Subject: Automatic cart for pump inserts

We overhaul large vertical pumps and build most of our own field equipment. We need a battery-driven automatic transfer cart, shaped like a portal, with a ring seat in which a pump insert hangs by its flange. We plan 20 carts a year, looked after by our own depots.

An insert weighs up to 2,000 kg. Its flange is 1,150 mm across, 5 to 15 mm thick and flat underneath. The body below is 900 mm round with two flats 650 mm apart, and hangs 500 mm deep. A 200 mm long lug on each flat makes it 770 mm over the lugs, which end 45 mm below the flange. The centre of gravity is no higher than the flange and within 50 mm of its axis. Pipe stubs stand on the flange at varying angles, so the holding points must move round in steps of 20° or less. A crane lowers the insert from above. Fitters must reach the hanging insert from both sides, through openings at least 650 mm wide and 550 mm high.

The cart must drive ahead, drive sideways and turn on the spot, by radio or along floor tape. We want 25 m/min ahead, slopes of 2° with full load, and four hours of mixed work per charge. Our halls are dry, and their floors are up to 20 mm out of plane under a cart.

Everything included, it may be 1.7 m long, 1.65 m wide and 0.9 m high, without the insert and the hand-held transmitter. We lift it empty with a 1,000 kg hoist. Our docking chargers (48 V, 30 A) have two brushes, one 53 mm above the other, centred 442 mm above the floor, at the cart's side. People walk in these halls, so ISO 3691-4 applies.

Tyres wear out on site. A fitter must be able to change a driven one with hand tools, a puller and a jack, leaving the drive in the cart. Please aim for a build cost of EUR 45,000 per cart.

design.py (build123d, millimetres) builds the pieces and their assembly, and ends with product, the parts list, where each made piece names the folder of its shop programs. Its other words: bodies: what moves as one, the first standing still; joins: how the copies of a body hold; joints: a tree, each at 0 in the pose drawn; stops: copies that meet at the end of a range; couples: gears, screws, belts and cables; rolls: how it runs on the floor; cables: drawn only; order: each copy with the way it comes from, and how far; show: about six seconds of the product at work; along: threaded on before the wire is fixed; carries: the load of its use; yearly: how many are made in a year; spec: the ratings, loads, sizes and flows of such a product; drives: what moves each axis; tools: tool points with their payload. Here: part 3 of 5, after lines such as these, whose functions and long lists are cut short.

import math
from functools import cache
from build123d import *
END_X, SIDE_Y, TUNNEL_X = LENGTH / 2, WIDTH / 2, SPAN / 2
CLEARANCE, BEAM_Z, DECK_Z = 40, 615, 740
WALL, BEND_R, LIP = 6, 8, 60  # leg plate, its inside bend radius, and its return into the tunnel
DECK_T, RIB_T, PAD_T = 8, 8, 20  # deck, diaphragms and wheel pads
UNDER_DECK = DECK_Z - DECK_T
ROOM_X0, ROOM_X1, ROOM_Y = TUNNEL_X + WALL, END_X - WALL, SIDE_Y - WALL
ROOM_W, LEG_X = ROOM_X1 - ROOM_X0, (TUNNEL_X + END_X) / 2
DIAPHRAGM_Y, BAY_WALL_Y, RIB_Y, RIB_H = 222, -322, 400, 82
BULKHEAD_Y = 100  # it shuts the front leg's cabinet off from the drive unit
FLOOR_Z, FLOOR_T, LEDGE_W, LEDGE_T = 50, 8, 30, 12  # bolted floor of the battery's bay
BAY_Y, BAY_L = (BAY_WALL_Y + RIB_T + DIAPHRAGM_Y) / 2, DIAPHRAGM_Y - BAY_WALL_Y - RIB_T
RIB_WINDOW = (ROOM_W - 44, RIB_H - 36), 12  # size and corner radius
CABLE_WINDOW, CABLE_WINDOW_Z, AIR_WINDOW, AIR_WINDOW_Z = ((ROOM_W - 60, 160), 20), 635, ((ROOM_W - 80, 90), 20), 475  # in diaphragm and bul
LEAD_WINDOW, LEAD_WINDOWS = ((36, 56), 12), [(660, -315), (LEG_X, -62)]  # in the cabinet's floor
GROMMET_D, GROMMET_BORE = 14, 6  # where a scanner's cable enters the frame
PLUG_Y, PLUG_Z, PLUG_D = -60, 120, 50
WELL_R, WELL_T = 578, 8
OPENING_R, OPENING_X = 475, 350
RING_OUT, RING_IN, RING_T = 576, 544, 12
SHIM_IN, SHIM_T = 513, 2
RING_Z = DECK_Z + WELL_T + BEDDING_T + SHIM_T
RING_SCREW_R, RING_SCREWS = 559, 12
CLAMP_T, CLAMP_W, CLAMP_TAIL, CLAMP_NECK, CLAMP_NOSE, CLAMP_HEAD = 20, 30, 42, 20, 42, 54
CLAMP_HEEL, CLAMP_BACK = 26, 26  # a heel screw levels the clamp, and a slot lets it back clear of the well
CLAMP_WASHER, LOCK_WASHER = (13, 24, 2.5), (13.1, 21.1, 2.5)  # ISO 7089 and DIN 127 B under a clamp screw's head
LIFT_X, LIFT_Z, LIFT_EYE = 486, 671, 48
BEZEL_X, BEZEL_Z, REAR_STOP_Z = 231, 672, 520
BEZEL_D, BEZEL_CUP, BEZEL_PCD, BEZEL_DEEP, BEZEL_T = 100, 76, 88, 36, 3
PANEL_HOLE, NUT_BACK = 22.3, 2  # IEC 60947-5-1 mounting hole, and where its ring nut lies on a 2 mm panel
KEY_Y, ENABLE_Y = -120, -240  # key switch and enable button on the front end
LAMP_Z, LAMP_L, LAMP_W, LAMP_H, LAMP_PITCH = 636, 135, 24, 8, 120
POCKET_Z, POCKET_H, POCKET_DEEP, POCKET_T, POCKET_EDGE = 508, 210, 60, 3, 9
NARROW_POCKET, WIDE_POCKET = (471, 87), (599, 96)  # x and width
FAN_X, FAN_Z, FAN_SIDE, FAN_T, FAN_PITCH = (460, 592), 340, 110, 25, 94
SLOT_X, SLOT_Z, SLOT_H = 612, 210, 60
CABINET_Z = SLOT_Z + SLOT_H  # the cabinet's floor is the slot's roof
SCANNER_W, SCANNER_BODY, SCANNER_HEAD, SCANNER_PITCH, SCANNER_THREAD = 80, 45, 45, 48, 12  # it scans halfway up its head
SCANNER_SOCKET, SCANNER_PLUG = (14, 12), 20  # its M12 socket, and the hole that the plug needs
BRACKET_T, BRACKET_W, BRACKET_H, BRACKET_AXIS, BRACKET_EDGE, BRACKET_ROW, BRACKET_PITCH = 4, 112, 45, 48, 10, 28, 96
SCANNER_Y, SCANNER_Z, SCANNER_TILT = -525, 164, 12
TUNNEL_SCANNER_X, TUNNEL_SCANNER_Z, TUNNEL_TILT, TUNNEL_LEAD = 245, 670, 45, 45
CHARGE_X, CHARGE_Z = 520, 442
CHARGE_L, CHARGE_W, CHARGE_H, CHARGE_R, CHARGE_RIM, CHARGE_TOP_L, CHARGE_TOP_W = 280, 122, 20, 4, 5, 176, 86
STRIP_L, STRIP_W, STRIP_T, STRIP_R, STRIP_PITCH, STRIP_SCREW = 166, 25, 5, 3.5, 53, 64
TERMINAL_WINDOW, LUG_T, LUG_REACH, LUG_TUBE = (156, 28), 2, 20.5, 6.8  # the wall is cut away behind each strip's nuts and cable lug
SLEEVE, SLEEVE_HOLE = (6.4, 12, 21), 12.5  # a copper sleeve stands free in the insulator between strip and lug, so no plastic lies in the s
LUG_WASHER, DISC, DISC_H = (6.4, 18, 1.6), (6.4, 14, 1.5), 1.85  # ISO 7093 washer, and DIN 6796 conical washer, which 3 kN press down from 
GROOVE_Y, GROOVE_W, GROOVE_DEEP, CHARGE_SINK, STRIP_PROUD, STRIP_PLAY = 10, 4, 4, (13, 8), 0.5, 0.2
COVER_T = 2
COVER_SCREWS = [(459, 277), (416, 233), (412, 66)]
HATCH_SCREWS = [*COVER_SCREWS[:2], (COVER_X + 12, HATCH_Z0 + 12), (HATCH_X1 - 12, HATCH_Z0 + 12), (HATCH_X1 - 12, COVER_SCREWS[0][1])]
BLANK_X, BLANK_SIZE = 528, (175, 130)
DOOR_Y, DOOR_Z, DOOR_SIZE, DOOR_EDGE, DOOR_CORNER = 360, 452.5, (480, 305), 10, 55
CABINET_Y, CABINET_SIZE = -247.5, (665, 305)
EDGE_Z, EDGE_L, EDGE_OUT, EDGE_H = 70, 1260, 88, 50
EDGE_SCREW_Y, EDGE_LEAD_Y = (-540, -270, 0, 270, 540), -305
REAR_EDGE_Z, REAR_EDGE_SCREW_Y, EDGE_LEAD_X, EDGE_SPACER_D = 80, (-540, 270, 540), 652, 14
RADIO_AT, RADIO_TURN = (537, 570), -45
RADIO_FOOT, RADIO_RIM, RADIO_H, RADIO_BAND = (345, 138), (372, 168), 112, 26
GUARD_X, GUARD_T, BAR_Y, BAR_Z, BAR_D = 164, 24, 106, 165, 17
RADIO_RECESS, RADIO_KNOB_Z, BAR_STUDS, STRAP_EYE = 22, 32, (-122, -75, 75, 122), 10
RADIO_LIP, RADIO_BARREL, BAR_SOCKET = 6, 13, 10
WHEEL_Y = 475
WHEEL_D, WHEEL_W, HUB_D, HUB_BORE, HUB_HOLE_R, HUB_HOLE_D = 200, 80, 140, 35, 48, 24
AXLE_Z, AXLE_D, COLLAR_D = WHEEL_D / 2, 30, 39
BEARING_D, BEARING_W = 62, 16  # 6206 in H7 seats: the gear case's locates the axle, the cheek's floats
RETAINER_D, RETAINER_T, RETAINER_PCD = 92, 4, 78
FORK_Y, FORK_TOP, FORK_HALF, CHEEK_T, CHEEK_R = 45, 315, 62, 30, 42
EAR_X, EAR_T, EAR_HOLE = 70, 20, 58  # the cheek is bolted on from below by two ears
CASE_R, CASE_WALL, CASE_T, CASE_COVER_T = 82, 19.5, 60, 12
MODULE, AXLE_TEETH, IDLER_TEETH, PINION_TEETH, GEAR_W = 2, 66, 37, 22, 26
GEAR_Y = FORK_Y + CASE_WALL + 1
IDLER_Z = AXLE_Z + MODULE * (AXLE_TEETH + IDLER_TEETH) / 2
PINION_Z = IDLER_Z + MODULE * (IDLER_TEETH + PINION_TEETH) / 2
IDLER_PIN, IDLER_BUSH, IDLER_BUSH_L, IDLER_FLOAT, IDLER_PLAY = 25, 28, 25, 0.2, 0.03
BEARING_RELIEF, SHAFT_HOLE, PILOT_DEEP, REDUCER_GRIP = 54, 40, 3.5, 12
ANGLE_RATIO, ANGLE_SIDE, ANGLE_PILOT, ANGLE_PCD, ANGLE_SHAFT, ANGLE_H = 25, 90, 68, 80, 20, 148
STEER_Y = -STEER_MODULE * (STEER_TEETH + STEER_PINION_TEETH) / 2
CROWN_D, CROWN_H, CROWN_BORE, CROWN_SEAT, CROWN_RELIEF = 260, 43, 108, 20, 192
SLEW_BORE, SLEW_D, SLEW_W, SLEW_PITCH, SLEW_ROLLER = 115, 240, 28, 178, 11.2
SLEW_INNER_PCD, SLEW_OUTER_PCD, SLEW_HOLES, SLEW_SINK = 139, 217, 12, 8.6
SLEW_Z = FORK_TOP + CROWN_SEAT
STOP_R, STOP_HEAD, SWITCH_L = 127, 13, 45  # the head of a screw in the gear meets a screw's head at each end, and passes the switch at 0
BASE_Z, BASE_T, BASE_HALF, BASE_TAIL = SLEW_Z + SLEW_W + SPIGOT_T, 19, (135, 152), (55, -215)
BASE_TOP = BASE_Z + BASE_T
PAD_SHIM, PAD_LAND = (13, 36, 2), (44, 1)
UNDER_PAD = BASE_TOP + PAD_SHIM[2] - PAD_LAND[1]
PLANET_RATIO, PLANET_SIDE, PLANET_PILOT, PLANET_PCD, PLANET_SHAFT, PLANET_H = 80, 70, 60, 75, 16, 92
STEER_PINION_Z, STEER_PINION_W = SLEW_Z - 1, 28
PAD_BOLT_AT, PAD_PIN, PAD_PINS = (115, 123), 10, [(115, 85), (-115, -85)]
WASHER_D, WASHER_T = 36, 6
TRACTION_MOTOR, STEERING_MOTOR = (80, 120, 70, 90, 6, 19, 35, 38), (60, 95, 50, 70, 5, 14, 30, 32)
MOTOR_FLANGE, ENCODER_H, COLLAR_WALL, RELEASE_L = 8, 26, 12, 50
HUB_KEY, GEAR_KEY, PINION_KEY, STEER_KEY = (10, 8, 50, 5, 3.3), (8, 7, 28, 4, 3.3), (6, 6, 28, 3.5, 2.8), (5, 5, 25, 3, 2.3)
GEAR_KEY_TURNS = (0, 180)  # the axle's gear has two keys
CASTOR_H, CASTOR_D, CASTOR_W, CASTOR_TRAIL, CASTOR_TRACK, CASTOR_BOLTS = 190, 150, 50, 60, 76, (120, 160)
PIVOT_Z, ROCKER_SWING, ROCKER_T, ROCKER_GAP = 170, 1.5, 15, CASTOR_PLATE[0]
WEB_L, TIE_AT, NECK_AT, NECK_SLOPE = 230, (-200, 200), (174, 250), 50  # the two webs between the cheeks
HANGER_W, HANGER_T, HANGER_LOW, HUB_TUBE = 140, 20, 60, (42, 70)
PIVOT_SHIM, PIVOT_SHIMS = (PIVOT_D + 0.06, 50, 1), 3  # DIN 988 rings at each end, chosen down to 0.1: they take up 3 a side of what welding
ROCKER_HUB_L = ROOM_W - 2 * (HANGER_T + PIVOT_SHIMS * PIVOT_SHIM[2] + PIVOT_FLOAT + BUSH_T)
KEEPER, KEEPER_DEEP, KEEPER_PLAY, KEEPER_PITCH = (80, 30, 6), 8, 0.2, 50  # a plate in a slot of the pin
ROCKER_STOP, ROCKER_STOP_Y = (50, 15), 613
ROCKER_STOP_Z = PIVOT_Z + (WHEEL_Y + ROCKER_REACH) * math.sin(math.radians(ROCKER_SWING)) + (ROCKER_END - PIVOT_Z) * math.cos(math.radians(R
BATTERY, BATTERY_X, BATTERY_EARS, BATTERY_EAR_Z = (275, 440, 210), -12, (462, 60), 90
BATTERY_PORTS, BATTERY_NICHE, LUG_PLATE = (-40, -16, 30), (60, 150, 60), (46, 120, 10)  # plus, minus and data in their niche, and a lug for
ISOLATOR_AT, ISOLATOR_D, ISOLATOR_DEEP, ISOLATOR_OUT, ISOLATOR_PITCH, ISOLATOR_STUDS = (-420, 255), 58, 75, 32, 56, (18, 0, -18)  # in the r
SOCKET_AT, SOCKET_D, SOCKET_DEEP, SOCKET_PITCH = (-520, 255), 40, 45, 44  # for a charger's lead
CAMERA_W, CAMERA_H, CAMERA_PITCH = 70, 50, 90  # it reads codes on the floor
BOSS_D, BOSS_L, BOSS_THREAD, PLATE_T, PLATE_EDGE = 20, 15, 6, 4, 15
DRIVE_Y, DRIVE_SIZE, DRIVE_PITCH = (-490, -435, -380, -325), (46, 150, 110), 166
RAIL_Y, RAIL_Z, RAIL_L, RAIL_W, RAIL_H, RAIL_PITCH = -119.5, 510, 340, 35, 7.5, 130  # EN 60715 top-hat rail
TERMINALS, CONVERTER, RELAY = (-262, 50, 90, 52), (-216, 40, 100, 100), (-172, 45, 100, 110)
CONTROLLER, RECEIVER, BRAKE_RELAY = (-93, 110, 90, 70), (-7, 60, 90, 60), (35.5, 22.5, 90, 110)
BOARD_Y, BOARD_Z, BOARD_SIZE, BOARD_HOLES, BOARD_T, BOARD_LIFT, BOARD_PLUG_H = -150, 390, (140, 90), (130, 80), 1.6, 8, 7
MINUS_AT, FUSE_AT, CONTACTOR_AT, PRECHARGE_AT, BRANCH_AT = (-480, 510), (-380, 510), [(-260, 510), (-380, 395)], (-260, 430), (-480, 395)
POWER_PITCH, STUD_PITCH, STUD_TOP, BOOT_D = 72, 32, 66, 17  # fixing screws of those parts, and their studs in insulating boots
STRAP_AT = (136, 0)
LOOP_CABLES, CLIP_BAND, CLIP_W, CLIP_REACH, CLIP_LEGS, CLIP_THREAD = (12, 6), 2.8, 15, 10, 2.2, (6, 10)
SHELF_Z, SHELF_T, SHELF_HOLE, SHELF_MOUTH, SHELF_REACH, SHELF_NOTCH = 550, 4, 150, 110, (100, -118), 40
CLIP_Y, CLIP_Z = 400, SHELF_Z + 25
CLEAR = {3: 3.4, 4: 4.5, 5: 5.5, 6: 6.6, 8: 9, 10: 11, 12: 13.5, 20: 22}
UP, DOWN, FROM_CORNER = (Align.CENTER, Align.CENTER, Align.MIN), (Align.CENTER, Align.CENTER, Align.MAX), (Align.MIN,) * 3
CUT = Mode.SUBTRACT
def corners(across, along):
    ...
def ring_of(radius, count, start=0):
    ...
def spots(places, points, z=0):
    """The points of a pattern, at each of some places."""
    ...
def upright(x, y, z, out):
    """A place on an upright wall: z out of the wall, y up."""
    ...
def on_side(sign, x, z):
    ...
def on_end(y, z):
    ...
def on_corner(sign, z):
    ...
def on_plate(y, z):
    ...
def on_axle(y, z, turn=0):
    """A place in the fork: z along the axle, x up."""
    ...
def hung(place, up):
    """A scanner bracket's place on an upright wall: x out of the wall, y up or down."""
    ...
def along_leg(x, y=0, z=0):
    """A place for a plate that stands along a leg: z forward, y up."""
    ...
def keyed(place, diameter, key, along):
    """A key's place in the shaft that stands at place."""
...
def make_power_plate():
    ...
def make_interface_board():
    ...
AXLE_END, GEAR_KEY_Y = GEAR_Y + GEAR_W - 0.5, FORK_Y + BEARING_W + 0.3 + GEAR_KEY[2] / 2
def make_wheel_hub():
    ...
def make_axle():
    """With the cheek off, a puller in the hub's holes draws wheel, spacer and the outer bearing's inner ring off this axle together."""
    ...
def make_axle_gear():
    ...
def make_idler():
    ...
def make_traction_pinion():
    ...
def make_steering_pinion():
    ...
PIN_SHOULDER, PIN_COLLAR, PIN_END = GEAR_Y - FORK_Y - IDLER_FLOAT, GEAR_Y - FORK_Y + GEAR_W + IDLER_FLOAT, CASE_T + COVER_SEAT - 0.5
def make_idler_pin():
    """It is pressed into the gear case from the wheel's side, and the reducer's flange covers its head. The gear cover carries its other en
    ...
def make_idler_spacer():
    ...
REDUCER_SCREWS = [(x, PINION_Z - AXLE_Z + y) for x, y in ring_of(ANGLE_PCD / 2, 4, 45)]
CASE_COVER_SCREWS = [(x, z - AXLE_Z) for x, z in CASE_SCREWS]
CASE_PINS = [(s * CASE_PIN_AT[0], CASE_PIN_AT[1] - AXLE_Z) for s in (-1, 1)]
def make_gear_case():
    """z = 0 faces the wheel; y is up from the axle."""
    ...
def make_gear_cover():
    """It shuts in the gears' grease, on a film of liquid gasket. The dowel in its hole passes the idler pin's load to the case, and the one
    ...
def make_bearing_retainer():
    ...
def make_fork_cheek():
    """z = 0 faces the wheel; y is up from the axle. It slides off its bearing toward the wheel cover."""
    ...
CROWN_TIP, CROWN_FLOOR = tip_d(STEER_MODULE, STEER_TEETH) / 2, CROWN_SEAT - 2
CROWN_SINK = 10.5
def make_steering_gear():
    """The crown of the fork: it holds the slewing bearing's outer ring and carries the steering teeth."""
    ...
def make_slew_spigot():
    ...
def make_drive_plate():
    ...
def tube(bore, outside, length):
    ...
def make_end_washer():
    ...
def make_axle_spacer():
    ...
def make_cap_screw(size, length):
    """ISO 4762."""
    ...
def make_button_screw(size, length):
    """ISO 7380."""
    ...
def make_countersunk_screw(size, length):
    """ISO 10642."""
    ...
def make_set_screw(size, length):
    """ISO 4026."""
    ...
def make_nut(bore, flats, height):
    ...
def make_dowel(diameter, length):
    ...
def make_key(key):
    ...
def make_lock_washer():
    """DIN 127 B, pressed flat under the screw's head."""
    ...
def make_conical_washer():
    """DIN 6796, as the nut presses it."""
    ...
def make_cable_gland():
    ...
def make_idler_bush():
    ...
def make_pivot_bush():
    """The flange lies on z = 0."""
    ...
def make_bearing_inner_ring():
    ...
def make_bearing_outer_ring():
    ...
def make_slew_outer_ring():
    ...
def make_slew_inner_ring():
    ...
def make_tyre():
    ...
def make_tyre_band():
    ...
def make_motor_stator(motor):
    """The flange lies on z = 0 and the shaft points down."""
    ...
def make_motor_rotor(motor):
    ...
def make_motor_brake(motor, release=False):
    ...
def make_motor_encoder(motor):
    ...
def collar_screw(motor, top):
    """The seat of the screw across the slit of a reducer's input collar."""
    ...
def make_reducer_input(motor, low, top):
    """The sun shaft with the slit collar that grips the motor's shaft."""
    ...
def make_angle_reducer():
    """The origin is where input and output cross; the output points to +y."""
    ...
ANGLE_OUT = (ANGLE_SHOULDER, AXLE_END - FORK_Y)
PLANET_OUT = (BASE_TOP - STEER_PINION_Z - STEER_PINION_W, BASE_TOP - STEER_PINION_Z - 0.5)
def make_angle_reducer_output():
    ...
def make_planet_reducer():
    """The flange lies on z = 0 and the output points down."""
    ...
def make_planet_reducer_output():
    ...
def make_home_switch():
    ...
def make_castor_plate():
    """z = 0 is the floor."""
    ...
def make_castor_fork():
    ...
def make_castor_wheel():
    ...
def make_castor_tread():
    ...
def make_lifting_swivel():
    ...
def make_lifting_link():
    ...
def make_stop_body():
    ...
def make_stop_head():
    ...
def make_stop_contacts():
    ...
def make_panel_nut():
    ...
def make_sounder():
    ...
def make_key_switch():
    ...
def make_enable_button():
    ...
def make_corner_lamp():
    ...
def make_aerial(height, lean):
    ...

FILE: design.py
def make_fan_frame():
    with BuildPart() as frame:
        with BuildSketch(Plane.XY, Plane.XY.offset(FAN_T - 5)):
            RectangleRounded(FAN_SIDE, FAN_SIDE, 6)
        extrude(amount=5)
        Cylinder(FAN_SIDE / 2 - 0.2, FAN_T, align=UP)
        Hole(FAN_SIDE / 2 - 2.2, FAN_T)
        Cylinder(21, 3.4, align=UP)
        for turn in (0, 90):
            Box(FAN_SIDE - 3, 4.4, 3.4, rotation=(0, 0, turn), align=UP)
        through(corners(FAN_PITCH, FAN_PITCH), 4, FAN_T)
    return frame.part


def make_fan_rotor():
    with BuildPart() as rotor:
        with Locations((0, 0, 3.5)):
            Cylinder(20, FAN_T - 4, align=UP)
        with PolarLocations(34, 7):
            with Locations((0, 0, 14)):
                Box(32, 24, 1.5, rotation=(40, 0, 0))
    return rotor.part


def make_scanner():
    """Its base lies on z = 0, and the blind quarter of its field is toward -x."""
    with BuildPart() as scanner:
        with BuildSketch():
            RectangleRounded(SCANNER_W, SCANNER_W, 30)
        extrude(amount=SCANNER_BODY)
        with Locations((0, 0, SCANNER_BODY)):
            Cone(0.42 * SCANNER_W, 0.35 * SCANNER_W, SCANNER_HEAD, align=UP)
        Cylinder(SCANNER_SOCKET[0] / 2, SCANNER_SOCKET[1], align=DOWN)
        through(SCANNER_SCREWS, 5, SCANNER_THREAD)
    return scanner.part


def make_floor_camera():
    """It looks along z."""
    with BuildPart() as camera:
        with BuildSketch():
            RectangleRounded(CAMERA_PITCH + 16, CAMERA_W, 6)
        extrude(amount=4)
        with BuildSketch():
            RectangleRounded(CAMERA_W, CAMERA_W, 6)
        extrude(amount=CAMERA_H)
        with Locations((0, 0, CAMERA_H)):
            sink(44, 2)
        with Locations(upright(0, -CAMERA_W / 2, CAMERA_H / 2, (0, -1))):
            Cylinder(7, 20, align=UP)
        through(CAMERA_SCREWS, CLEAR[5])
    return camera.part


def make_edge_rail():
    with BuildPart() as rail:
        Box(EDGE_L - 10, 30, 10, align=UP)
        with Locations(*[(y, 0, 10) for y in EDGE_SCREW_Y]):
            CounterBoreHole(CLEAR[5] / 2, 5, 6)
        through([(EDGE_LEAD_Y, 0)], 14, 10)
    return rail.part


def make_safety_edge():
    half = [(EDGE_H / 2, 0), (EDGE_H / 2, 28), (10, EDGE_OUT)]
    with BuildPart() as edge:
        with BuildSketch(Plane.YZ):
            Polygon(*half, *[(-y, z) for y, z in half[::-1]], align=None)
            fillet(vertices().group_by(Axis.Y)[-1], 11)
            fillet([v for v in vertices() if abs(v.Y - 28) < 1], 60)
        extrude(amount=EDGE_L / 2, both=True)
        Box(EDGE_L - 10, 30, 10, align=UP, mode=CUT)
        extrude(outline([(-19, 16), (19, 16), (6, EDGE_OUT - 8), (-6, EDGE_OUT - 8)], 4, Plane.YZ), EDGE_L / 2 - 5, both=True, mode=CUT)
    return edge.part


def make_wall_plug():
    with BuildPart() as plug:
        revolve(turned([(0, 2), (PLUG_D / 2 + 2, 2), (PLUG_D / 2 + 4, 0), (PLUG_D / 2, 0), (PLUG_D / 2, -WALL), (PLUG_D / 2 + 0.6, -WALL),
                        (PLUG_D / 2 - 1, -WALL - 4), (PLUG_D / 2 - 3, -WALL - 4), (PLUG_D / 2 - 3, 0), (0, 0)]), Axis.Z)
    return plug.part


def make_wall_grommet():
    a, b = GROMMET_BORE / 2, GROMMET_D / 2
    with BuildPart() as grommet:
        revolve(turned([(a, 2), (b + 2, 2), (b + 3, 0), (b, 0), (b, -WALL), (b + 0.6, -WALL), (b - 1, -WALL - 3), (a, -WALL - 3)]), Axis.Z)
    return grommet.part


def make_static_strap():
    """Its end trails on the floor."""
    side = [(-15, 0), (15, 0), (15, 3 - FLOOR_Z), (26, 3 - FLOOR_Z), (26, -FLOOR_Z), (12, -FLOOR_Z), (12, -3), (-15, -3)]
    with BuildPart() as strap:
        extrude(outline(side, plane=Plane.XZ), 10, both=True)
        Hole(CLEAR[6] / 2, 3)
    return strap.part


def make_grommet_strip(size, radius):
    """A rubber channel round the edge of a window in a rib or diaphragm."""
    with BuildPart() as strip:
        with BuildSketch():
            RectangleRounded(*less(size, -5), radius + 5)
            RectangleRounded(*less(size, 1.5), radius - 1.5, mode=CUT)
        extrude(amount=RIB_T / 2 + 1.5, both=True)
        with BuildSketch():
            Rectangle(*less(size, -6))
            RectangleRounded(*size, radius, mode=CUT)
        extrude(amount=RIB_T / 2, both=True, mode=CUT)
    return strip.part


def clip_axis(diameter):
    """Where a clip holds its cable."""
    return -diameter / 2 - CLIP_REACH, diameter / 2 + CLIP_BAND


def make_cable_clip(diameter):
    """The screw stands on the origin and draws the rubber lining onto the cable, which runs along y."""
    x, loop = clip_axis(diameter)
    with BuildPart() as clip:
        with BuildSketch(Plane.XZ):
            with Locations((x, 0)):
                Rectangle(7 - x, CLIP_LEGS, align=Align.MIN)
            with Locations((x, loop)):
                Circle(loop)
                Circle(diameter / 2, mode=CUT)
        extrude(amount=CLIP_W / 2, both=True)
        Hole(3.2, CLIP_LEGS)
    return clip.part


def make_cable_lug():
    with BuildPart() as lug:
        with BuildSketch():
            SlotCenterPoint((4, 0), (0, 0), 11)
            Circle(3.2, mode=CUT)
        extrude(amount=LUG_T)
        with BuildSketch(Plane.YZ.offset(LUG_REACH)):
            with Locations((0, LUG_TUBE / 2)):
                Circle(LUG_TUBE / 2)
        extrude(amount=-9)
    return lug.part


RADIO_KNOBS = [upright(s * (RADIO_FOOT[0] / 2 - RADIO_RECESS), 0, RADIO_KNOB_Z, (s, 0)) for s in (1, -1)]
RADIO_BARS = [(0, -BAR_Y, BAR_Z), (0, BAR_Y, BAR_Z)]


def radio_lip(mode):
    """The undercut lip by which the top sits in the case."""
    with BuildSketch(Plane.XY.offset(RADIO_H - RADIO_LIP), mode=Mode.PRIVATE) as lip:
        RectangleRounded(*less(RADIO_RIM, 10), 12)
    extrude(lip.sketch, RADIO_LIP, taper=20, mode=mode)


def make_radio_case():
    with BuildPart() as case:
        with BuildSketch():
            RectangleRounded(*RADIO_FOOT, 12)
        with BuildSketch(Plane.XY.offset(RADIO_H - RADIO_BAND - 6)):
            RectangleRounded(*less(RADIO_FOOT, -6), 14)
        with BuildSketch(Plane.XY.offset(RADIO_H - RADIO_BAND)):
            RectangleRounded(*RADIO_RIM, 18)
        with BuildSketch(Plane.XY.offset(RADIO_H)):
            RectangleRounded(*less(RADIO_RIM, -1), 18)
        loft(ruled=True)
        window([upright(s * RADIO_FOOT[0] / 2, 0, 22, (s, 0)) for s in (-1, 1)], (76, 76), 10, RADIO_RECESS)
        radio_lip(CUT)
        with Locations(*RADIO_KNOBS):
            sink(22, RADIO_BARREL)
    return case.part


def make_radio_top():
    face = RADIO_H + 4
    post = [(BAR_Y - 54, face), (BAR_Y - 26, face), (BAR_Y + 6, BAR_Z), (BAR_Y - 18, BAR_Z)]
    with BuildPart() as top:
        with BuildSketch(Plane.XY.offset(RADIO_H)):
            RectangleRounded(*less(RADIO_RIM, 3), 15)
        extrude(amount=face - RADIO_H)
        radio_lip(Mode.ADD)
        with Locations((-35, 20, face), (35, 20, face)):  # joysticks
            Cone(20, 8, 12, align=UP)
            Cylinder(5, 22, align=UP)
            with Locations((0, 0, 22)):
                Cylinder(8, 12, align=UP)
        with Locations(*[(x, y, face) for x in (-125, -85, 85, 125) for y in (-35, 25)], (-30, -45, face), (30, -45, face)):  # toggles
            Cylinder(8, 4, align=UP)
            Cone(2.5, 3.5, 14, align=UP)
        with BuildSketch(Plane.YZ.offset(GUARD_X), Plane.YZ.offset(-GUARD_X - GUARD_T)):  # guards
            Polygon(*post, align=None)
            Polygon(*[(-y, z) for y, z in post[::-1]], align=None)
            SlotArc(Edge.make_three_point_arc((-BAR_Y, BAR_Z), (0, BAR_Z + 10), (BAR_Y, BAR_Z)), 25)
        extrude(amount=GUARD_T, dir=(1, 0, 0))
        with Locations(*RADIO_BARS):
            Cylinder(BAR_D / 2, 2 * (GUARD_X + BAR_SOCKET), rotation=(0, 90, 0), mode=CUT)
        with Locations(*[Pos(s * (GUARD_X + GUARD_T / 2), 30 - BAR_Y - STRAP_EYE, face + STRAP_EYE + 3) * Rot(0, 90, 0) for s in (-1, 1)]):  # eyes of the neck strap
            Torus(STRAP_EYE - 3, 3)
    return top.part


def make_radio_bar():
    with BuildPart() as bar:
        Cylinder(BAR_D / 2, 2 * (GUARD_X + BAR_SOCKET), rotation=(0, 90, 0))
    return bar.part


def make_radio_stud():
    """It sits on the side of a bar that lies along x."""
    with BuildPart() as stud:
        Cylinder(4.5, BAR_D / 2 + 2, align=UP)
        fillet(stud.edges().group_by(Axis.Z)[-1], 1.5)
        Cylinder(BAR_D / 2, 20, rotation=(0, 90, 0), mode=CUT)
    return stud.part


def make_radio_key():
    with BuildPart() as key:
        Cylinder(11, RADIO_BARREL, align=DOWN)
        Cylinder(13, 12, align=UP)
        with Locations((0, -6, 12)):
            Box(5, 36, 18, align=UP)
    return key.part


def make_radio_stop():
    with BuildPart() as button:
        Cylinder(11, RADIO_BARREL, align=DOWN)
        Cylinder(13, 12, align=UP)
        with Locations((0, 0, 12)):
            Cylinder(18, 12, align=UP)
        fillet(button.edges().group_by(Axis.Z)[-1], 5)
    return button.part


# ================================================================ bought electrics
def make_battery():
    """It slides in with its handles and its plug toward +x."""
    deep, wide, high = BATTERY
    front = along_leg(deep / 2, 0, BATTERY_EAR_Z)
    with BuildPart() as pack:
        Box(deep, wide, high, align=UP)
        chamfer(pack.edges().filter_by(Axis.Z).group_by(Axis.X)[0], 8)
        with Locations(front):
            Box(BATTERY_EARS[0] + 22, BATTERY_EARS[1] + 40, 4, align=DOWN)
            with Locations((-wide / 3, 0), (wide / 3, 0)):  # handles
                Box(12, 120, 27, align=UP)
                Box(12, 100, 20, align=UP, mode=CUT)
        through(spots([front], corners(*BATTERY_EARS)), CLEAR[8], 4)
        with Locations((deep / 2, 0, high)):
            Box(*BATTERY_NICHE, align=(Align.MAX, Align.CENTER, Align.MAX), mode=CUT)
        with Locations(((deep - BATTERY_NICHE[0]) / 2, 0, high - BATTERY_NICHE[2])):
            with Locations((0, sum(BATTERY_PORTS[:2]) / 2)):  # keyed two-pole plug
                Box(26, 54, BATTERY_NICHE[2] - 10, align=UP)
            with Locations((0, BATTERY_PORTS[2])):
                Cylinder(8, BATTERY_NICHE[2] - 10, align=UP)
    return pack.part


def make_servo_drive():
    width, height, depth = DRIVE_SIZE
    with BuildPart() as drive:
        Box(width, height, depth, align=UP)
        Box(width, DRIVE_PITCH + 14, 3, align=UP)
        through(DRIVE_SCREWS, CLEAR[4])
        with Locations(*[(width / 2, 0, z) for z in range(14, depth - 10, 12)]):  # cooling fins
            Box(16, height, 7, mode=CUT)
        with Locations((-6, 35, depth), (-6, -35, depth)):  # bus and signal sockets
            Box(14, 40, 8, align=UP)
    return drive.part


def make_din_rail():
    with BuildPart() as rail:
        Box(RAIL_L, 27, RAIL_H, align=UP)
        with Locations((0, 0, RAIL_H)):
            Box(RAIL_L, RAIL_W, 1, align=DOWN)
            Box(RAIL_L, 25, RAIL_H - 1, align=DOWN, mode=CUT)
        through(RAIL_SCREWS, CLEAR[4])
    return rail.part


def make_rail_device(device):
    """A housing whose foot hooks behind both edges of the rail, with a row of terminals above and below."""
    _, width, height, depth = device
    with BuildPart() as housing:
        with Locations((0, 0, 4)):
            Box(width, height, depth - 4, align=UP)
        with Locations((0, 0, RAIL_H)):
            Box(width, RAIL_W, 1, align=DOWN, mode=CUT)
            Box(width, RAIL_W - 1.2, RAIL_H, align=DOWN, mode=CUT)
        with Locations((0, height / 2, depth), (0, -height / 2, depth)):
            Box(width, 20, 16, mode=CUT)
    return housing.part


def power_foot(height):
    Box(POWER_PITCH + 12, height, 5, align=UP)
    through(POWER_SCREWS, CLEAR[4])


def power_studs(*points):
    with Locations(*(points or [(0, STUD_PITCH / 2), (0, -STUD_PITCH / 2)])):
        Cylinder(BOOT_D / 2, STUD_TOP, align=UP)


def make_contactor():
    with BuildPart() as contactor:
        power_foot(56)
        Cylinder(28, STUD_TOP - 12, align=UP)
        power_studs()
    return contactor.part


def wall_device(diameter, deep, pitch):
    """The flange and the body of a device that goes into the wall from outside."""
    with BuildSketch(mode=Mode.PRIVATE) as flange:
        RectangleRounded(pitch + 14, pitch + 14, 6)
    extrude(flange.sketch, 3)
    Cylinder(diameter / 2, deep, align=DOWN)
    through(corners(pitch, pitch), CLEAR[5])


def make_isolator():
    with BuildPart() as isolator:
        wall_device(ISOLATOR_D, ISOLATOR_DEEP - 20, ISOLATOR_PITCH)
        with Locations(*[(x, 0) for x in ISOLATOR_STUDS]):  # one terminal in and two out, in boots
            Cylinder(BOOT_D / 2, ISOLATOR_DEEP, align=DOWN)
        Cylinder(24, 13, align=UP)
        Box(46, 12, ISOLATOR_OUT, align=UP)
        through([Pos(15, 0, 22) * Rot(90, 0, 0)], 8)  # for a padlock
    return isolator.part


def make_charge_socket():
    with BuildPart() as socket:
        wall_device(SOCKET_D, SOCKET_DEEP, SOCKET_PITCH)
        Cylinder(SOCKET_D / 2 + 3, 18, align=UP)  # cap
        fillet(socket.edges().group_by(Axis.Z)[-1], 3)
    return socket.part


def make_minus_bar():
    with BuildPart() as bar:
        power_foot(60)
        Box(56, 60, STUD_TOP - 14, align=UP)
        power_studs(*corners(STUD_PITCH, STUD_PITCH))
    return bar.part


def make_fuse_holder():
    with BuildPart() as holder:
        power_foot(60)
        Box(36, 60, STUD_TOP - 20, align=UP)
        Box(20, STUD_PITCH, STUD_TOP - 10, align=UP)
        power_studs()
    return holder.part


def make_branch_fuses():
    """One stud feeds two fuses, each with a stud of its own."""
    with BuildPart() as holder:
        power_foot(60)
        Box(56, 60, STUD_TOP - 14, align=UP)
        power_studs((0, STUD_PITCH / 2), (-STUD_PITCH / 2, -STUD_PITCH / 2), (STUD_PITCH / 2, -STUD_PITCH / 2))
    return holder.part


def make_precharge_module():
    with BuildPart() as module:
        power_foot(28)
        Box(56, 22, 18, align=UP)
    return module.part


# ================================================================ places of the copies
FLAT_WALL = Location(Plane((TUNNEL_X, 0, 0), x_dir=(0, 1, 0), z_dir=(1, 0, 0)))
ACROSS = Location(side_plane(0))
NEAR_FACE, FAR_FACE = upright(0, -SIDE_Y, BEZEL_Z, (0, -1)), upright(0, SIDE_Y, BEZEL_Z, (0, 1))
STOP_BEZELS = [NEAR_FACE * Pos(-BEZEL_X, 0), FAR_FACE * Pos(-BEZEL_X, 0), on_end(0, BEZEL_Z), REAR * on_end(0, REAR_STOP_Z)]
SOUNDER, KEY, ENABLE = DEVICE_BEZELS = [NEAR_FACE * Pos(BEZEL_X, 0), on_end(KEY_Y, BEZEL_Z), on_end(ENABLE_Y, BEZEL_Z)]
BEZELS = [*STOP_BEZELS, *DEVICE_BEZELS]
IN_BEZEL, BEHIND_BEZEL = Pos(0, 0, BEZEL_T - BEZEL_DEEP), Pos(0, 0, NUT_BACK - BEZEL_DEEP)
LIFTS = [leg * on_side(s, LIFT_X, LIFT_Z) for leg in LEGS for s in (-1, 1)]
LINKS = [lift * Pos(0, -1, LIFT_EYE) for lift in LIFTS]
LAMPS = [leg * on_corner(s, LAMP_Z) for leg in LEGS for s in (-1, 1)]
FANS = [on_side(-1, x, FAN_Z) for x in FAN_X]
POCKETS = [on_side(-1, x, POCKET_Z) for x, _ in (NARROW_POCKET, WIDE_POCKET)]
AERIALS = [pocket * seat for pocket, (_, width) in zip(POCKETS, (NARROW_POCKET, WIDE_POCKET)) for seat in aerial_seats(width)]
BRACKETS = [hung(SLOT_SCANNER, 1), hung(TUNNEL_SCANNER, -1)]
SCANNERS = [BRACKETS[0] * bracket_seat(SCANNER_TILT), REAR * CORNER_SCANNER, BRACKETS[1] * bracket_seat(TUNNEL_TILT) * Rot(0, 0, 180)]
BRACKET_FIXINGS = [*SLOT_SCREWS, *spots([TUNNEL_SCANNER], BRACKET_SCREWS)]
GROMMET = TUNNEL_SCANNER * Pos(0, TUNNEL_LEAD)
CHARGER = REAR * on_side(1, CHARGE_X, CHARGE_Z)
STRIP_PLACES = spots([CHARGER], STRIPS, CHARGE_H + STRIP_PROUD)
DOORS = [on_end(DOOR_Y, DOOR_Z), REAR * on_end(DOOR_Y, DOOR_Z), REAR * on_end(-DOOR_Y, DOOR_Z)]
CABINET, BLANK = on_end(CABINET_Y, DOOR_Z), REAR * on_side(-1, BLANK_X, CHARGE_Z)
EDGES = [on_end(0, EDGE_Z), REAR * on_end(0, REAR_EDGE_Z) * Pos(0, 0, COVER_T) * Rot(0, 0, 180)]  # turned over, so that the rear lead enters beside the hatch
EDGE_LEADS = [on_end(EDGE_LEAD_Y, EDGE_Z), REAR * on_end(-EDGE_LEAD_Y, REAR_EDGE_Z)]
REAR_EDGE_SCREWS = [REAR * on_end(y, REAR_EDGE_Z) for y in REAR_EDGE_SCREW_Y]
FLOOR = REAR * Pos(LEG_X, BAY_Y, FLOOR_Z)
PACK, STRAP = FLOOR * Pos(BATTERY_X, 0, FLOOR_T), FLOOR * Pos(*STRAP_AT)
EARS, ISOLATOR, SOCKET = PACK * along_leg(BATTERY[0] / 2, 0, BATTERY_EAR_Z), REAR * on_end(*ISOLATOR_AT), REAR * on_end(*SOCKET_AT)
CONTROL, POWER, BOARD = on_plate(CABINET_Y, DOOR_Z), REAR * on_plate(-DOOR_Y, DOOR_Z), on_plate(BOARD_Y, BOARD_Z)
PLATE_SCREWS = [*spots([CONTROL], CONTROL_FIXINGS), *spots([POWER], POWER_FIXINGS)]
WALL_CLIPS = [leg * along_leg(ROOM_X0 + BOSS_L, CLIP_Y, CLIP_Z) * Rot(0, 0, 90) for leg in LEGS]
ON_CLIP = Pos(0, 0, CLIP_LEGS) * Rot(0, 0, 180)  # the encoder cable's clip lies on the power cable's, under one screw
CROSS_WALLS = [Pos(LEG_X, BULKHEAD_Y + RIB_T) * ACROSS, REAR * Pos(LEG_X, DIAPHRAGM_Y + RIB_T) * ACROSS]
RIBS = [leg * Pos(LEG_X, s * RIB_Y, UNDER_DECK - RIB_H / 2) * ACROSS for leg in LEGS for s in (-1, 1)]
LUGS = [strip * Pos(0, 0, -STRIP_T - SLEEVE[2]) * FLIP for strip in STRIP_PLACES]
RADIO = Pos(*RADIO_AT, DECK_Z) * Rot(0, 0, RADIO_TURN)

PIVOT, PIVOT_END = along_leg(LEG_X, 0, PIVOT_Z), on_end(0, PIVOT_Z)
TIE, NECK = Pos(LEG_X, *TIE_AT), Pos(LEG_X, *NECK_AT) * Rot(NECK_SLOPE, 0, 0)
CAMERA = TIE * FLIP
HEELS = spots(CLAMP_PLACES, [(CLAMP_HEEL, 0)], CLAMP_T)

FORK = Rot(0, 0, 180)  # the gear case is inboard, and the cheek faces the wheel cover
AXLE = on_axle(0, AXLE_Z)
CASE, CHEEK = Pos(0, FORK_Y, AXLE_Z) * REAR * ACROSS, Pos(0, -FORK_Y, AXLE_Z) * ACROSS
RETAINER = on_axle(FORK_Y - RETAINER_T, AXLE_Z) * FLIP
PINION_TURN = 180 / PINION_TEETH
OUTPUT = on_axle(FORK_Y, PINION_Z, PINION_TURN)
STEER_INPUT, STEER_OUTPUT = Pos(0, STEER_Y, BASE_TOP) * REAR, Pos(0, STEER_Y, BASE_TOP) * Rot(0, 0, 90) * FLIP
TRACTION_AT, STEERING_AT = Pos(0, 0, PINION_Z + ANGLE_H), Pos(0, STEER_Y, BASE_TOP + PLANET_H)
STEERING_TURN = Rot(0, 0, -45)  # the plugs of both motors face the door
CLIPS = [*WALL_CLIPS, *[unit * TRACTION_AT * Pos(0, 0, TRACTION_MOTOR[1]) * MOTOR_CLIP * Rot(0, 0, 180) for unit in UNITS]]
BEARINGS = [on_axle(FORK_Y, AXLE_Z), on_axle(-FORK_Y - BEARING_W, AXLE_Z)]
SHAFT_ENDS = [FORK * on_axle(GEAR_Y + GEAR_W, AXLE_Z), FORK * on_axle(GEAR_Y + GEAR_W, PINION_Z), STEER_OUTPUT * Pos(0, 0, PLANET_OUT[0] + STEER_PINION_W),
              FORK * BEARINGS[1] * FLIP]
CASTOR_WHEELS = [castor * Pos(-CASTOR_TRAIL, s * CASTOR_TRACK / 2, CASTOR_D / 2) * Rot(90, 0, 0) for castor in CASTORS for s in (-1, 1)]


def at(places, part):
    return [place * part for place in places]


def within(frames, *places):
    return [frame * place for frame in frames for place in places]


def in_units(*places):
    return within(UNITS, *places)


def in_forks(*places):
    return in_units(*within([FORK], *places))


def in_legs(*places):
    return within(LEGS, *places)


def level(z):
    return [Pos(0, 0, z)]


def below(z, points):
    return [Pos(x, y, z) * FLIP for x, y in points]


if __name__ == "__main__":
    assembly = Compound(children=[
        LEGS[0] * make_front_shell(),  # Front shell-1
        LEGS[1] * make_rear_shell(),  # Rear shell-1
        FLAT_WALL * make_front_inner_wall(),  # Front inner wall-1
        REAR * FLAT_WALL * make_rear_inner_wall(),  # Rear inner wall-1
        *at(in_legs(Pos(OPENING_X - TUNNEL_X, 0, UNDER_DECK) * FLAT_WALL), make_sill()),  # Sill
        *at(in_legs(Pos(OPENING_X, 0, UNDER_DECK)), make_notch_block()),  # Notch block
        CROSS_WALLS[0] * make_bulkhead(),  # Bulkhead-1
        Pos(0, 0, CABINET_Z) * make_cabinet_floor(),  # Cabinet floor-1
        Pos(0, WALL - ROOM_Y) * ACROSS * make_fan_cradle(),  # Fan cradle-1
        LEGS[0] * make_scanner_wall(),  # Scanner wall-1
        Pos(0, 0, SLOT_Z) * make_scanner_sill(),  # Scanner sill-1
        *at([along_leg(x, 0, PIVOT_Z) for x in (ROOM_X0, ROOM_X1 - HANGER_T)], make_pivot_hanger()),  # Pivot hanger
        Pos(LEG_X, ROCKER_STOP_Y, ROCKER_STOP_Z) * ACROSS * make_rocker_stop(),  # Rocker stop-1
        CROSS_WALLS[1] * make_diaphragm(),  # Diaphragm-1
        REAR * Pos(LEG_X, BAY_WALL_Y + RIB_T, FLOOR_Z) * ACROSS * make_bay_wall(),  # Bay wall-1
        UNITS[1] * Pos(0, 0, UNDER_PAD) * make_drive_pad(),  # Drive pad-1
        REAR * Pos(LEG_X, -WHEEL_Y, CASTOR_H) * make_castor_pad(),  # Castor pad-1
        *at(spots([FLOOR], [FLOOR_SCREWS[1], FLOOR_SCREWS[4]], FLOOR_T), make_floor_ledge()),  # Floor ledge
        *at([EARS * Rot(0, 0, turn) * Pos(BAY_L / 2, 0, -4) for turn in (180, 0)], make_battery_lug()),  # Battery lug
        *at(in_units(Pos(0, 0, SHELF_Z)), make_loop_shelf()),  # Loop shelf
        *at(RIBS, make_deck_rib()),  # Deck rib
        *at(within(LIFTS, Pos(0, 0, -WALL) * FLIP), make_lifting_boss()),  # Lifting boss
        *at(within(LIFTS, Pos(0, 0, -WALL) * Rot(0, 90, 0)), make_lifting_gusset()),  # Lifting gusset
        *at([*within(PLATE_SCREWS, Pos(0, 0, -PLATE_T - BOSS_L)), *within(WALL_CLIPS, Pos(0, 0, -BOSS_L))], make_plate_boss()),  # Plate boss
        NEAR_CHANNEL * make_near_beam_channel(),  # Near beam channel-1
        REAR * NEAR_CHANNEL * make_beam_channel(),  # Beam channel-1
        NEAR_FACE * make_near_beam_face(),  # Near beam face-1
        FAR_FACE * make_far_beam_face(),  # Far beam face-1
        Pos(0, 0, UNDER_DECK) * make_deck(),  # Deck-1
        Pos(0, 0, DECK_Z) * make_well_plate(),  # Well plate-1
        Pos(0, 0, DECK_Z) * make_pad(),  # Pad-1
        Pos(0, 0, DECK_Z) * make_pad_cove(),  # Pad cove-1
        Pos(0, 0, DECK_Z + WELL_T) * make_ring_bedding(),  # Ring bedding-1
        Pos(0, 0, RING_Z - SHIM_T) * make_ring_shim(),  # Ring shim-1
        Pos(0, 0, RING_Z + RING_T) * make_seat_ring(),  # Seat ring-1
        *at(spots(level(RING_Z + RING_T), ring_of(RING_SCREW_R, RING_SCREWS)), make_countersunk_screw(8, 25)),  # Ring screw
        *at(CLAMP_PLACES, make_clamp()),  # Clamp
        *at(within(CLAMP_PLACES, Pos(0, 0, CLAMP_T)), tube(*CLAMP_WASHER)),  # Clamp washer
        *at(within(CLAMP_PLACES, Pos(0, 0, CLAMP_T + CLAMP_WASHER[2])), make_lock_washer()),  # Clamp lock washer
        *at(within(CLAMP_PLACES, Pos(0, 0, CLAMP_T + CLAMP_WASHER[2] + LOCK_WASHER[2])), make_cap_screw(12, 50)),  # Clamp screw
        *at(HEELS, make_set_screw(12, 20)),  # Heel screw

        *at([along_leg(LEG_X + x) for x in (-ROCKER_GAP / 2 - ROCKER_T, ROCKER_GAP / 2)], make_rocker_cheek()),  # Rocker cheek

        *at([TIE, NECK], make_rocker_web()),  # Rocker web
        CASTORS[0] * Pos(0, 0, CASTOR_H) * make_rocker_foot(),  # Rocker foot-1
        UNITS[0] * Pos(0, 0, UNDER_PAD) * make_rocker_pad(),  # Rocker pad-1
        PIVOT * make_rocker_hub(),  # Rocker hub-1
        *at(within([PIVOT * FLIP, PIVOT], Pos(0, 0, ROCKER_HUB_L / 2)), make_pivot_bush()),  # Pivot bush
        *at(within([PIVOT * FLIP, PIVOT], *[Pos(0, 0, ROOM_W / 2 - HANGER_T - (n + 1) * PIVOT_SHIM[2]) for n in range(PIVOT_SHIMS)]), tube(*PIVOT_SHIM)),  # Pivot shim
        PIVOT_END * make_pivot_pin(),  # Pivot pin-1
        PIVOT_END * make_pin_keeper(),  # Pin keeper-1
        *at(spots([PIVOT_END], KEEPER_SCREWS, KEEPER[2]), make_cap_screw(8, 25)),  # Keeper screw
        CAMERA * make_floor_camera(),  # Floor camera-1
        *at(spots([CAMERA], CAMERA_SCREWS, 4), make_cap_screw(5, 12)),  # Camera screw

        *at(in_forks(AXLE), make_axle()),  # Axle
        *at(in_forks(keyed(AXLE, HUB_BORE, HUB_KEY, 0)), make_key(HUB_KEY)),  # Hub key
        *at(in_forks(AXLE * FLIP), make_wheel_hub()),  # Wheel hub
        *at(in_forks(AXLE), make_tyre()),  # Tyre
        *at(in_forks(AXLE), make_tyre_band()),  # Tyre band
        *at(in_forks(on_axle(-FORK_Y, AXLE_Z)), make_axle_spacer()),  # Axle spacer
        *at(in_forks(*BEARINGS), make_bearing_inner_ring()),  # Bearing inner ring
        *at(in_forks(*BEARINGS), make_bearing_outer_ring()),  # Bearing outer ring
        *at(in_forks(RETAINER), make_bearing_retainer()),  # Bearing retainer
        *at(in_forks(*spots([RETAINER], RETAINER_SCREWS)), make_countersunk_screw(4, 12)),  # Retainer screw
        *at(in_forks(CASE), make_gear_case()),  # Gear case
        *at(in_forks(CHEEK), make_fork_cheek()),  # Fork cheek
        *at(in_forks(*below(FORK_TOP - EAR_T, CHEEK_SCREWS)), make_cap_screw(10, 35)),  # Cheek screw
        *at(in_forks(*[keyed(AXLE * Rot(0, 0, turn), AXLE_D, GEAR_KEY, GEAR_KEY_Y) for turn in GEAR_KEY_TURNS]), make_key(GEAR_KEY)),  # Gear key
        *at(in_forks(on_axle(GEAR_Y, AXLE_Z)), make_axle_gear()),  # Axle gear
        *at(in_forks(on_axle(FORK_Y, IDLER_Z)), make_idler_pin()),  # Idler pin
        *at(in_forks(on_axle(GEAR_Y + (GEAR_W - IDLER_BUSH_L) / 2, IDLER_Z)), make_idler_bush()),  # Idler bush
        *at(in_forks(on_axle(GEAR_Y, IDLER_Z)), make_idler()),  # Idler
        *at(in_forks(on_axle(FORK_Y + PIN_COLLAR, IDLER_Z)), make_idler_spacer()),  # Idler spacer
        *at(in_forks(Pos(0, 0, PINION_Z)), make_angle_reducer()),  # Traction reducer
        *at(in_forks(Pos(0, 0, PINION_Z)), make_reducer_input(TRACTION_MOTOR, ANGLE_SHAFT / 2 + 4, ANGLE_H)),  # Traction reducer input
        *at(in_forks(OUTPUT), make_angle_reducer_output()),  # Traction reducer output
        *at(in_forks(*spots([CASE], REDUCER_SCREWS, REDUCER_GRIP)), make_cap_screw(6, 25)),  # Traction reducer screw
        *at(in_forks(keyed(OUTPUT, ANGLE_SHAFT, PINION_KEY, sum(ANGLE_OUT) / 2)), make_key(PINION_KEY)),  # Pinion key
        *at(in_forks(on_axle(GEAR_Y, PINION_Z, PINION_TURN)), make_traction_pinion()),  # Traction pinion
        *at(in_units(*SHAFT_ENDS), make_end_washer()),  # End washer
        *at(within(in_units(*SHAFT_ENDS), Pos(0, 0, WASHER_T)), make_button_screw(6, 16)),  # End screw
        *at(in_forks(*spots([CASE], CASE_PINS, CASE_T - 10)), make_dowel(8, 20)),  # Gear cover dowel
        *at(in_forks(CASE * Pos(0, 0, CASE_T)), make_gear_cover()),  # Gear cover
        *at(in_forks(*spots([CASE], CASE_COVER_SCREWS, CASE_T + CASE_COVER_T)), make_button_screw(4, 20)),  # Gear cover screw
        *at(in_forks(*spots(level(FORK_TOP - 10), CROWN_PINS)), make_dowel(8, 20)),  # Crown dowel
        *at(in_forks(Pos(0, 0, FORK_TOP)), make_steering_gear()),  # Steering gear
        *at(in_forks(*spots(level(FORK_TOP + CROWN_FLOOR - CROWN_SINK), CROWN_SCREWS)), make_cap_screw(10, 25)),  # Crown screw
        *at(in_units(Pos(0, STOP_R, FORK_TOP + CROWN_H)), make_cap_screw(8, 12)),  # Striker screw
        *at(in_units(Pos(0, 0, SLEW_Z)), make_slew_outer_ring()),  # Slew outer ring
        *at(in_units(Pos(0, 0, SLEW_Z)), make_slew_inner_ring()),  # Slew inner ring
        *at(in_units(*spots(level(SLEW_Z + SLEW_W - SLEW_SINK), ring_of(SLEW_OUTER_PCD / 2, SLEW_HOLES))), make_cap_screw(8, 35)),  # Outer ring screw
        *at(in_units(Pos(0, 0, SLEW_Z + SLEW_W)), make_slew_spigot()),  # Slew spigot
        *at(in_units(Pos(0, 0, BASE_Z)), make_drive_plate()),  # Drive plate
        *at(in_units(*spots(level(BASE_TOP), ring_of(SLEW_INNER_PCD / 2, SLEW_HOLES))), make_cap_screw(8, 40)),  # Inner ring screw
        *at(in_units(*below(BASE_Z, STOP_SCREWS)), make_cap_screw(8, 16)),  # Stop screw
        *at(in_units(Pos(0, STOP_R, BASE_Z)), make_home_switch()),  # Home switch
        *at(in_units(Pos(0, STOP_R, BASE_TOP)), make_nut(12, 18, 6)),  # Home switch nut
        *at(in_units(Pos(0, STEER_Y, BASE_TOP)), make_planet_reducer()),  # Steering reducer
        *at(in_units(STEER_INPUT), make_reducer_input(STEERING_MOTOR, 16, PLANET_H)),  # Steering reducer input
        *at(in_units(STEER_OUTPUT), make_planet_reducer_output()),  # Steering reducer output
        *at(in_units(*spots([Pos(0, STEER_Y, BASE_TOP + 8)], ring_of(PLANET_PCD / 2, 4, 45))), make_cap_screw(5, 20)),  # Steering reducer screw
        *at(in_units(keyed(STEER_OUTPUT, PLANET_SHAFT, STEER_KEY, sum(PLANET_OUT) / 2)), make_key(STEER_KEY)),  # Steering key
        *at(in_units(STEER_OUTPUT * Pos(0, 0, PLANET_OUT[0])), make_steering_pinion()),  # Steering pinion
        *at(in_units(*spots(level(UNDER_PAD - 15), PAD_PINS)), make_dowel(PAD_PIN, 30)),  # Pad dowel
        *at(in_units(*spots(level(BASE_TOP), PAD_BOLTS)), tube(*PAD_SHIM)),  # Pad shim
        *at(in_units(*below(BASE_Z, PAD_BOLTS)), make_cap_screw(12, 40)),  # Pad bolt
        *at(in_units(FORK * Pos(0, 0, PINION_Z) * collar_screw(TRACTION_MOTOR, ANGLE_H), STEER_INPUT * collar_screw(STEERING_MOTOR, PLANET_H)), make_cap_screw(5, 12)),  # Collar screw
        *at(in_units(TRACTION_AT), make_motor_stator(TRACTION_MOTOR)),  # Traction stator
        *at(in_units(TRACTION_AT), make_motor_rotor(TRACTION_MOTOR)),  # Traction rotor
        *at(in_units(TRACTION_AT * Pos(0, 0, TRACTION_MOTOR[1])), make_motor_brake(TRACTION_MOTOR, release=True)),  # Traction brake
        *at(in_units(TRACTION_AT * Pos(0, 0, TRACTION_MOTOR[1] + TRACTION_MOTOR[7])), make_motor_encoder(TRACTION_MOTOR)),  # Traction encoder
        *at(in_units(*spots([TRACTION_AT], ring_of(TRACTION_MOTOR[3] / 2, 4, 45), MOTOR_FLANGE)), make_cap_screw(6, 20)),  # Traction motor screw
        *at(in_units(STEERING_AT * STEERING_TURN), make_motor_stator(STEERING_MOTOR)),  # Steering stator
        *at(in_units(STEERING_AT), make_motor_rotor(STEERING_MOTOR)),  # Steering rotor
        *at(in_units(STEERING_AT * STEERING_TURN * Pos(0, 0, STEERING_MOTOR[1])), make_motor_brake(STEERING_MOTOR)),  # Steering brake
        *at(in_units(STEERING_AT * Pos(0, 0, STEERING_MOTOR[1] + STEERING_MOTOR[7])), make_motor_encoder(STEERING_MOTOR)),  # Steering encoder
        *at(in_units(*spots([STEERING_AT], ring_of(STEERING_MOTOR[3] / 2, 4), MOTOR_FLANGE)), make_cap_screw(5, 20)),  # Steering motor screw

        *at(CASTORS, make_castor_plate()),  # Castor plate
        *at(CASTORS, make_castor_fork()),  # Castor fork
        *at(CASTOR_WHEELS, make_castor_wheel()),  # Castor wheel
        *at(CASTOR_WHEELS, make_castor_tread()),  # Castor tread
        *at(within(CASTORS, *below(CASTOR_H - 10, corners(*CASTOR_BOLTS))), make_cap_screw(12, 25)),  # Castor bolt

        FLOOR * make_bay_floor(),  # Bay floor-1
        *at(within([FLOOR], *below(0, FLOOR_SCREWS)), make_cap_screw(8, 20)),  # Floor screw
        PACK * make_battery(),  # Battery-1
        *at(spots([EARS], corners(*BATTERY_EARS)), make_cap_screw(8, 12)),  # Battery screw
        STRAP * make_static_strap(),  # Static strap-1
        STRAP * Pos(0, 0, -3) * FLIP * make_button_screw(6, 10),  # Strap screw-1
        CONTROL * make_control_plate(),  # Control plate-1
        POWER * make_power_plate(),  # Power plate-1
        *at(PLATE_SCREWS, make_cap_screw(6, 16)),  # Plate screw
        *at([on_plate(y, DOOR_Z) for y in DRIVE_Y], make_servo_drive()),  # Servo drive
        *at(spots([on_plate(y, DOOR_Z) for y in DRIVE_Y], DRIVE_SCREWS, 3), make_cap_screw(4, 8)),  # Drive screw
        on_plate(RAIL_Y, RAIL_Z) * make_din_rail(),  # DIN rail-1
        *at(spots([on_plate(RAIL_Y, RAIL_Z)], RAIL_SCREWS, 1), make_button_screw(4, 6)),  # Rail screw
        on_plate(TERMINALS[0], RAIL_Z) * make_rail_device(TERMINALS),  # Terminal block-1
        on_plate(CONVERTER[0], RAIL_Z) * make_rail_device(CONVERTER),  # Converter-1
        on_plate(RELAY[0], RAIL_Z) * make_rail_device(RELAY),  # Safety relay-1
        on_plate(CONTROLLER[0], RAIL_Z) * make_rail_device(CONTROLLER),  # Controller-1
        on_plate(RECEIVER[0], RAIL_Z) * make_rail_device(RECEIVER),  # Receiver-1
        on_plate(BRAKE_RELAY[0], RAIL_Z) * make_rail_device(BRAKE_RELAY),  # Brake relay-1
        *at(spots([BOARD], corners(*BOARD_HOLES), -PLATE_T), tube(3, 4.2, PLATE_T + BOARD_LIFT)),  # Standoff
        BOARD * Pos(0, 0, BOARD_LIFT) * make_interface_board(),  # Interface board-1
        *at(spots([BOARD], corners(*BOARD_HOLES), BOARD_LIFT + BOARD_T), make_button_screw(3, 8)),  # Board screw
        ISOLATOR * make_isolator(),  # Isolator-1
        SOCKET * make_charge_socket(),  # Charge socket-1
        *at(within([REAR * screw for screw in SWITCH_SCREWS], Pos(0, 0, 3)), make_button_screw(5, 8)),  # Flange screw
        REAR * on_plate(*MINUS_AT) * make_minus_bar(),  # Minus bar-1
        REAR * on_plate(*FUSE_AT) * make_fuse_holder(),  # Main fuse-1
        *at([REAR * on_plate(*p) for p in CONTACTOR_AT], make_contactor()),  # Contactor
        REAR * on_plate(*PRECHARGE_AT) * make_precharge_module(),  # Precharge module-1
        REAR * on_plate(*BRANCH_AT) * make_branch_fuses(),  # Branch fuses-1
        *at(spots([REAR * on_plate(*p) for p in POWER_PARTS], POWER_SCREWS, 5), make_cap_screw(4, 10)),  # Power screw
        *at(RIBS, make_grommet_strip(*RIB_WINDOW)),  # Rib grommet
        *at(spots(CROSS_WALLS, [(0, CABLE_WINDOW_Z)], RIB_T / 2), make_grommet_strip(*CABLE_WINDOW)),  # Upper grommet
        CROSS_WALLS[1] * Pos(0, AIR_WINDOW_Z, RIB_T / 2) * make_grommet_strip(*AIR_WINDOW),  # Lower grommet-1
        *at(spots(level(CABINET_Z + RIB_T / 2), LEAD_WINDOWS), make_grommet_strip(*LEAD_WINDOW)),  # Floor grommet
        GROMMET * make_wall_grommet(),  # Wall grommet-1
        *at(CLIPS, make_cable_clip(LOOP_CABLES[0])),  # Cable clip
        *at(within(CLIPS, ON_CLIP), make_cable_clip(LOOP_CABLES[1])),  # Encoder clip
        *at(within(CLIPS, Pos(0, 0, 2 * CLIP_LEGS)), make_button_screw(6, 12)),  # Clip screw
        *at(SCANNERS, make_scanner()),  # Scanner
        *at(within(SCANNERS[::2], *below(-BRACKET_T, SCANNER_SCREWS)), make_cap_screw(5, 12)),  # Scanner screw
        *at(within(SCANNERS[1:2], *below(-PAD_T, SCANNER_SCREWS)), make_cap_screw(5, 30)),  # Corner scanner screw
        BRACKETS[0] * make_scanner_bracket(),  # Scanner bracket-1
        BRACKETS[1] * make_tunnel_bracket(),  # Tunnel bracket-1
        *at(within(BRACKET_FIXINGS, Pos(0, 0, BRACKET_T)), make_button_screw(6, 10)),  # Bracket screw
        *at(within(FANS, Pos(0, 0, -WALL) * FLIP), make_fan_frame()),  # Fan frame
        *at(within(FANS, Pos(0, 0, -WALL) * FLIP), make_fan_rotor()),  # Fan rotor
        *at(spots(FANS, corners(FAN_PITCH, FAN_PITCH)), make_button_screw(4, 12)),  # Fan screw

        *at(BEZELS, make_bezel()),  # Bezel
        *at(spots(BEZELS, BEZEL_SCREWS, BEZEL_T), make_button_screw(4, 10)),  # Bezel screw
        *at(within(STOP_BEZELS, IN_BEZEL), make_stop_body()),  # Stop body
        *at(within(STOP_BEZELS, IN_BEZEL), make_stop_head()),  # Stop head
        *at(within(STOP_BEZELS, BEHIND_BEZEL), make_panel_nut()),  # Stop nut
        *at(within(STOP_BEZELS, IN_BEZEL), make_stop_contacts()),  # Stop contacts
        SOUNDER * IN_BEZEL * make_sounder(),  # Sounder-1
        KEY * IN_BEZEL * make_key_switch(),  # Key switch-1
        ENABLE * IN_BEZEL * make_enable_button(),  # Enable button-1
        *at(within(DEVICE_BEZELS, BEHIND_BEZEL), make_panel_nut()),  # Panel nut
        *at(LAMPS, make_corner_lamp()),  # Corner lamp
        *at(spots(LAMPS, LAMP_SCREWS, 4), make_button_screw(4, 10)),  # Lamp screw
        POCKETS[0] * make_narrow_aerial_pocket(),  # Narrow aerial pocket-1
        POCKETS[1] * make_wide_aerial_pocket(),  # Wide aerial pocket-1
        *at([*spots(POCKETS[:1], pocket_screws(NARROW_POCKET[1]), POCKET_T), *spots(POCKETS[1:], pocket_screws(WIDE_POCKET[1]), POCKET_T)], make_button_screw(5, 10)),  # Pocket screw
        *at(AERIALS[:2], make_aerial(45, 0)),  # Network aerial
        *at([AERIALS[2], AERIALS[3] * REAR], make_aerial(120, 4)),  # Radio aerial
        *at(within(AERIALS, Pos(0, 0, -POCKET_T) * FLIP), make_nut(8, 13, 4)),  # Aerial nut
        CHARGER * make_charging_insulator(),  # Charging insulator-1
        *at(STRIP_PLACES, make_charging_strip()),  # Charging strip
        *at(spots(STRIP_PLACES, CHARGE_SCREWS), make_countersunk_screw(5, 30)),  # Strip screw
        *at(within([CHARGER], *below(0, STRIP_SCREWS)), make_nut(5, 8, 4.7)),  # Strip nut
        *at(STRIP_PLACES, make_countersunk_screw(6, 40)),  # Terminal screw
        *at(within(LUGS, FLIP), make_terminal_sleeve()),  # Terminal sleeve
        *at(LUGS, make_cable_lug()),  # Cable lug
        *at(within(LUGS, Pos(0, 0, LUG_T)), tube(*LUG_WASHER)),  # Lug washer
        *at(within(LUGS, Pos(0, 0, LUG_T + LUG_WASHER[2])), make_conical_washer()),  # Conical washer
        *at(within(LUGS, Pos(0, 0, LUG_T + LUG_WASHER[2] + DISC_H)), make_nut(6, 10, 5.2)),  # Terminal nut
        *at(spots([CHARGER], CHARGE_SCREWS, CHARGE_H - CHARGE_SINK[1]), tube(6.4, 12, 1.6)),  # Insulator washer
        *at(spots([CHARGER], CHARGE_SCREWS, CHARGE_H - CHARGE_SINK[1] + 1.6), make_cap_screw(6, 20)),  # Insulator screw
        *at(EDGES, make_edge_rail()),  # Edge rail
        *at([on_end(y, EDGE_Z) * Pos(0, 0, 4) for y in EDGE_SCREW_Y], make_cap_screw(5, 10)),  # Edge screw
        *at(REAR_EDGE_SCREWS, make_edge_spacer()),  # Edge spacer
        *at(within(REAR_EDGE_SCREWS, Pos(0, 0, COVER_T + 4)), make_cap_screw(5, 12)),  # Rear edge screw
        *at(EDGES, make_safety_edge()),  # Safety edge
        *at(within(EDGE_LEADS, Pos(0, 0, -WALL) * FLIP), make_cable_gland()),  # Edge gland
        *at(LIFTS, make_lifting_swivel()),  # Lifting swivel
        *at(LINKS, make_lifting_link()),  # Lifting link
        REAR * upright(TUNNEL_X, PLUG_Y, PLUG_Z, (-1, 0)) * make_wall_plug(),  # Wall plug-1
        *at(LEGS, make_wheel_cover()),  # Wheel cover
        *at(within(in_legs(*[on_side(1, *p) for p in COVER_SCREWS], *WRAP_SCREWS), Pos(0, 0, COVER_T)), make_button_screw(5, 8)),  # Cover screw
        REAR * Pos(0, -SIDE_Y) * ACROSS * make_castor_hatch(),  # Castor hatch-1
        BLANK * make_blanking_plate(),  # Blanking plate-1
        REAR * HATCH_AT * make_battery_hatch(),  # Battery hatch-1
        *at([*[REAR * on_side(-1, *p) * Pos(0, 0, COVER_T) for p in HATCH_SCREWS], *spots([BLANK], BLANK_SCREWS, COVER_T), *spots([REAR * HATCH_AT], BATTERY_HATCH_SCREWS, COVER_T)], make_button_screw(5, 8)),  # Hatch screw

        *at(DOORS, make_service_door()),  # Service door
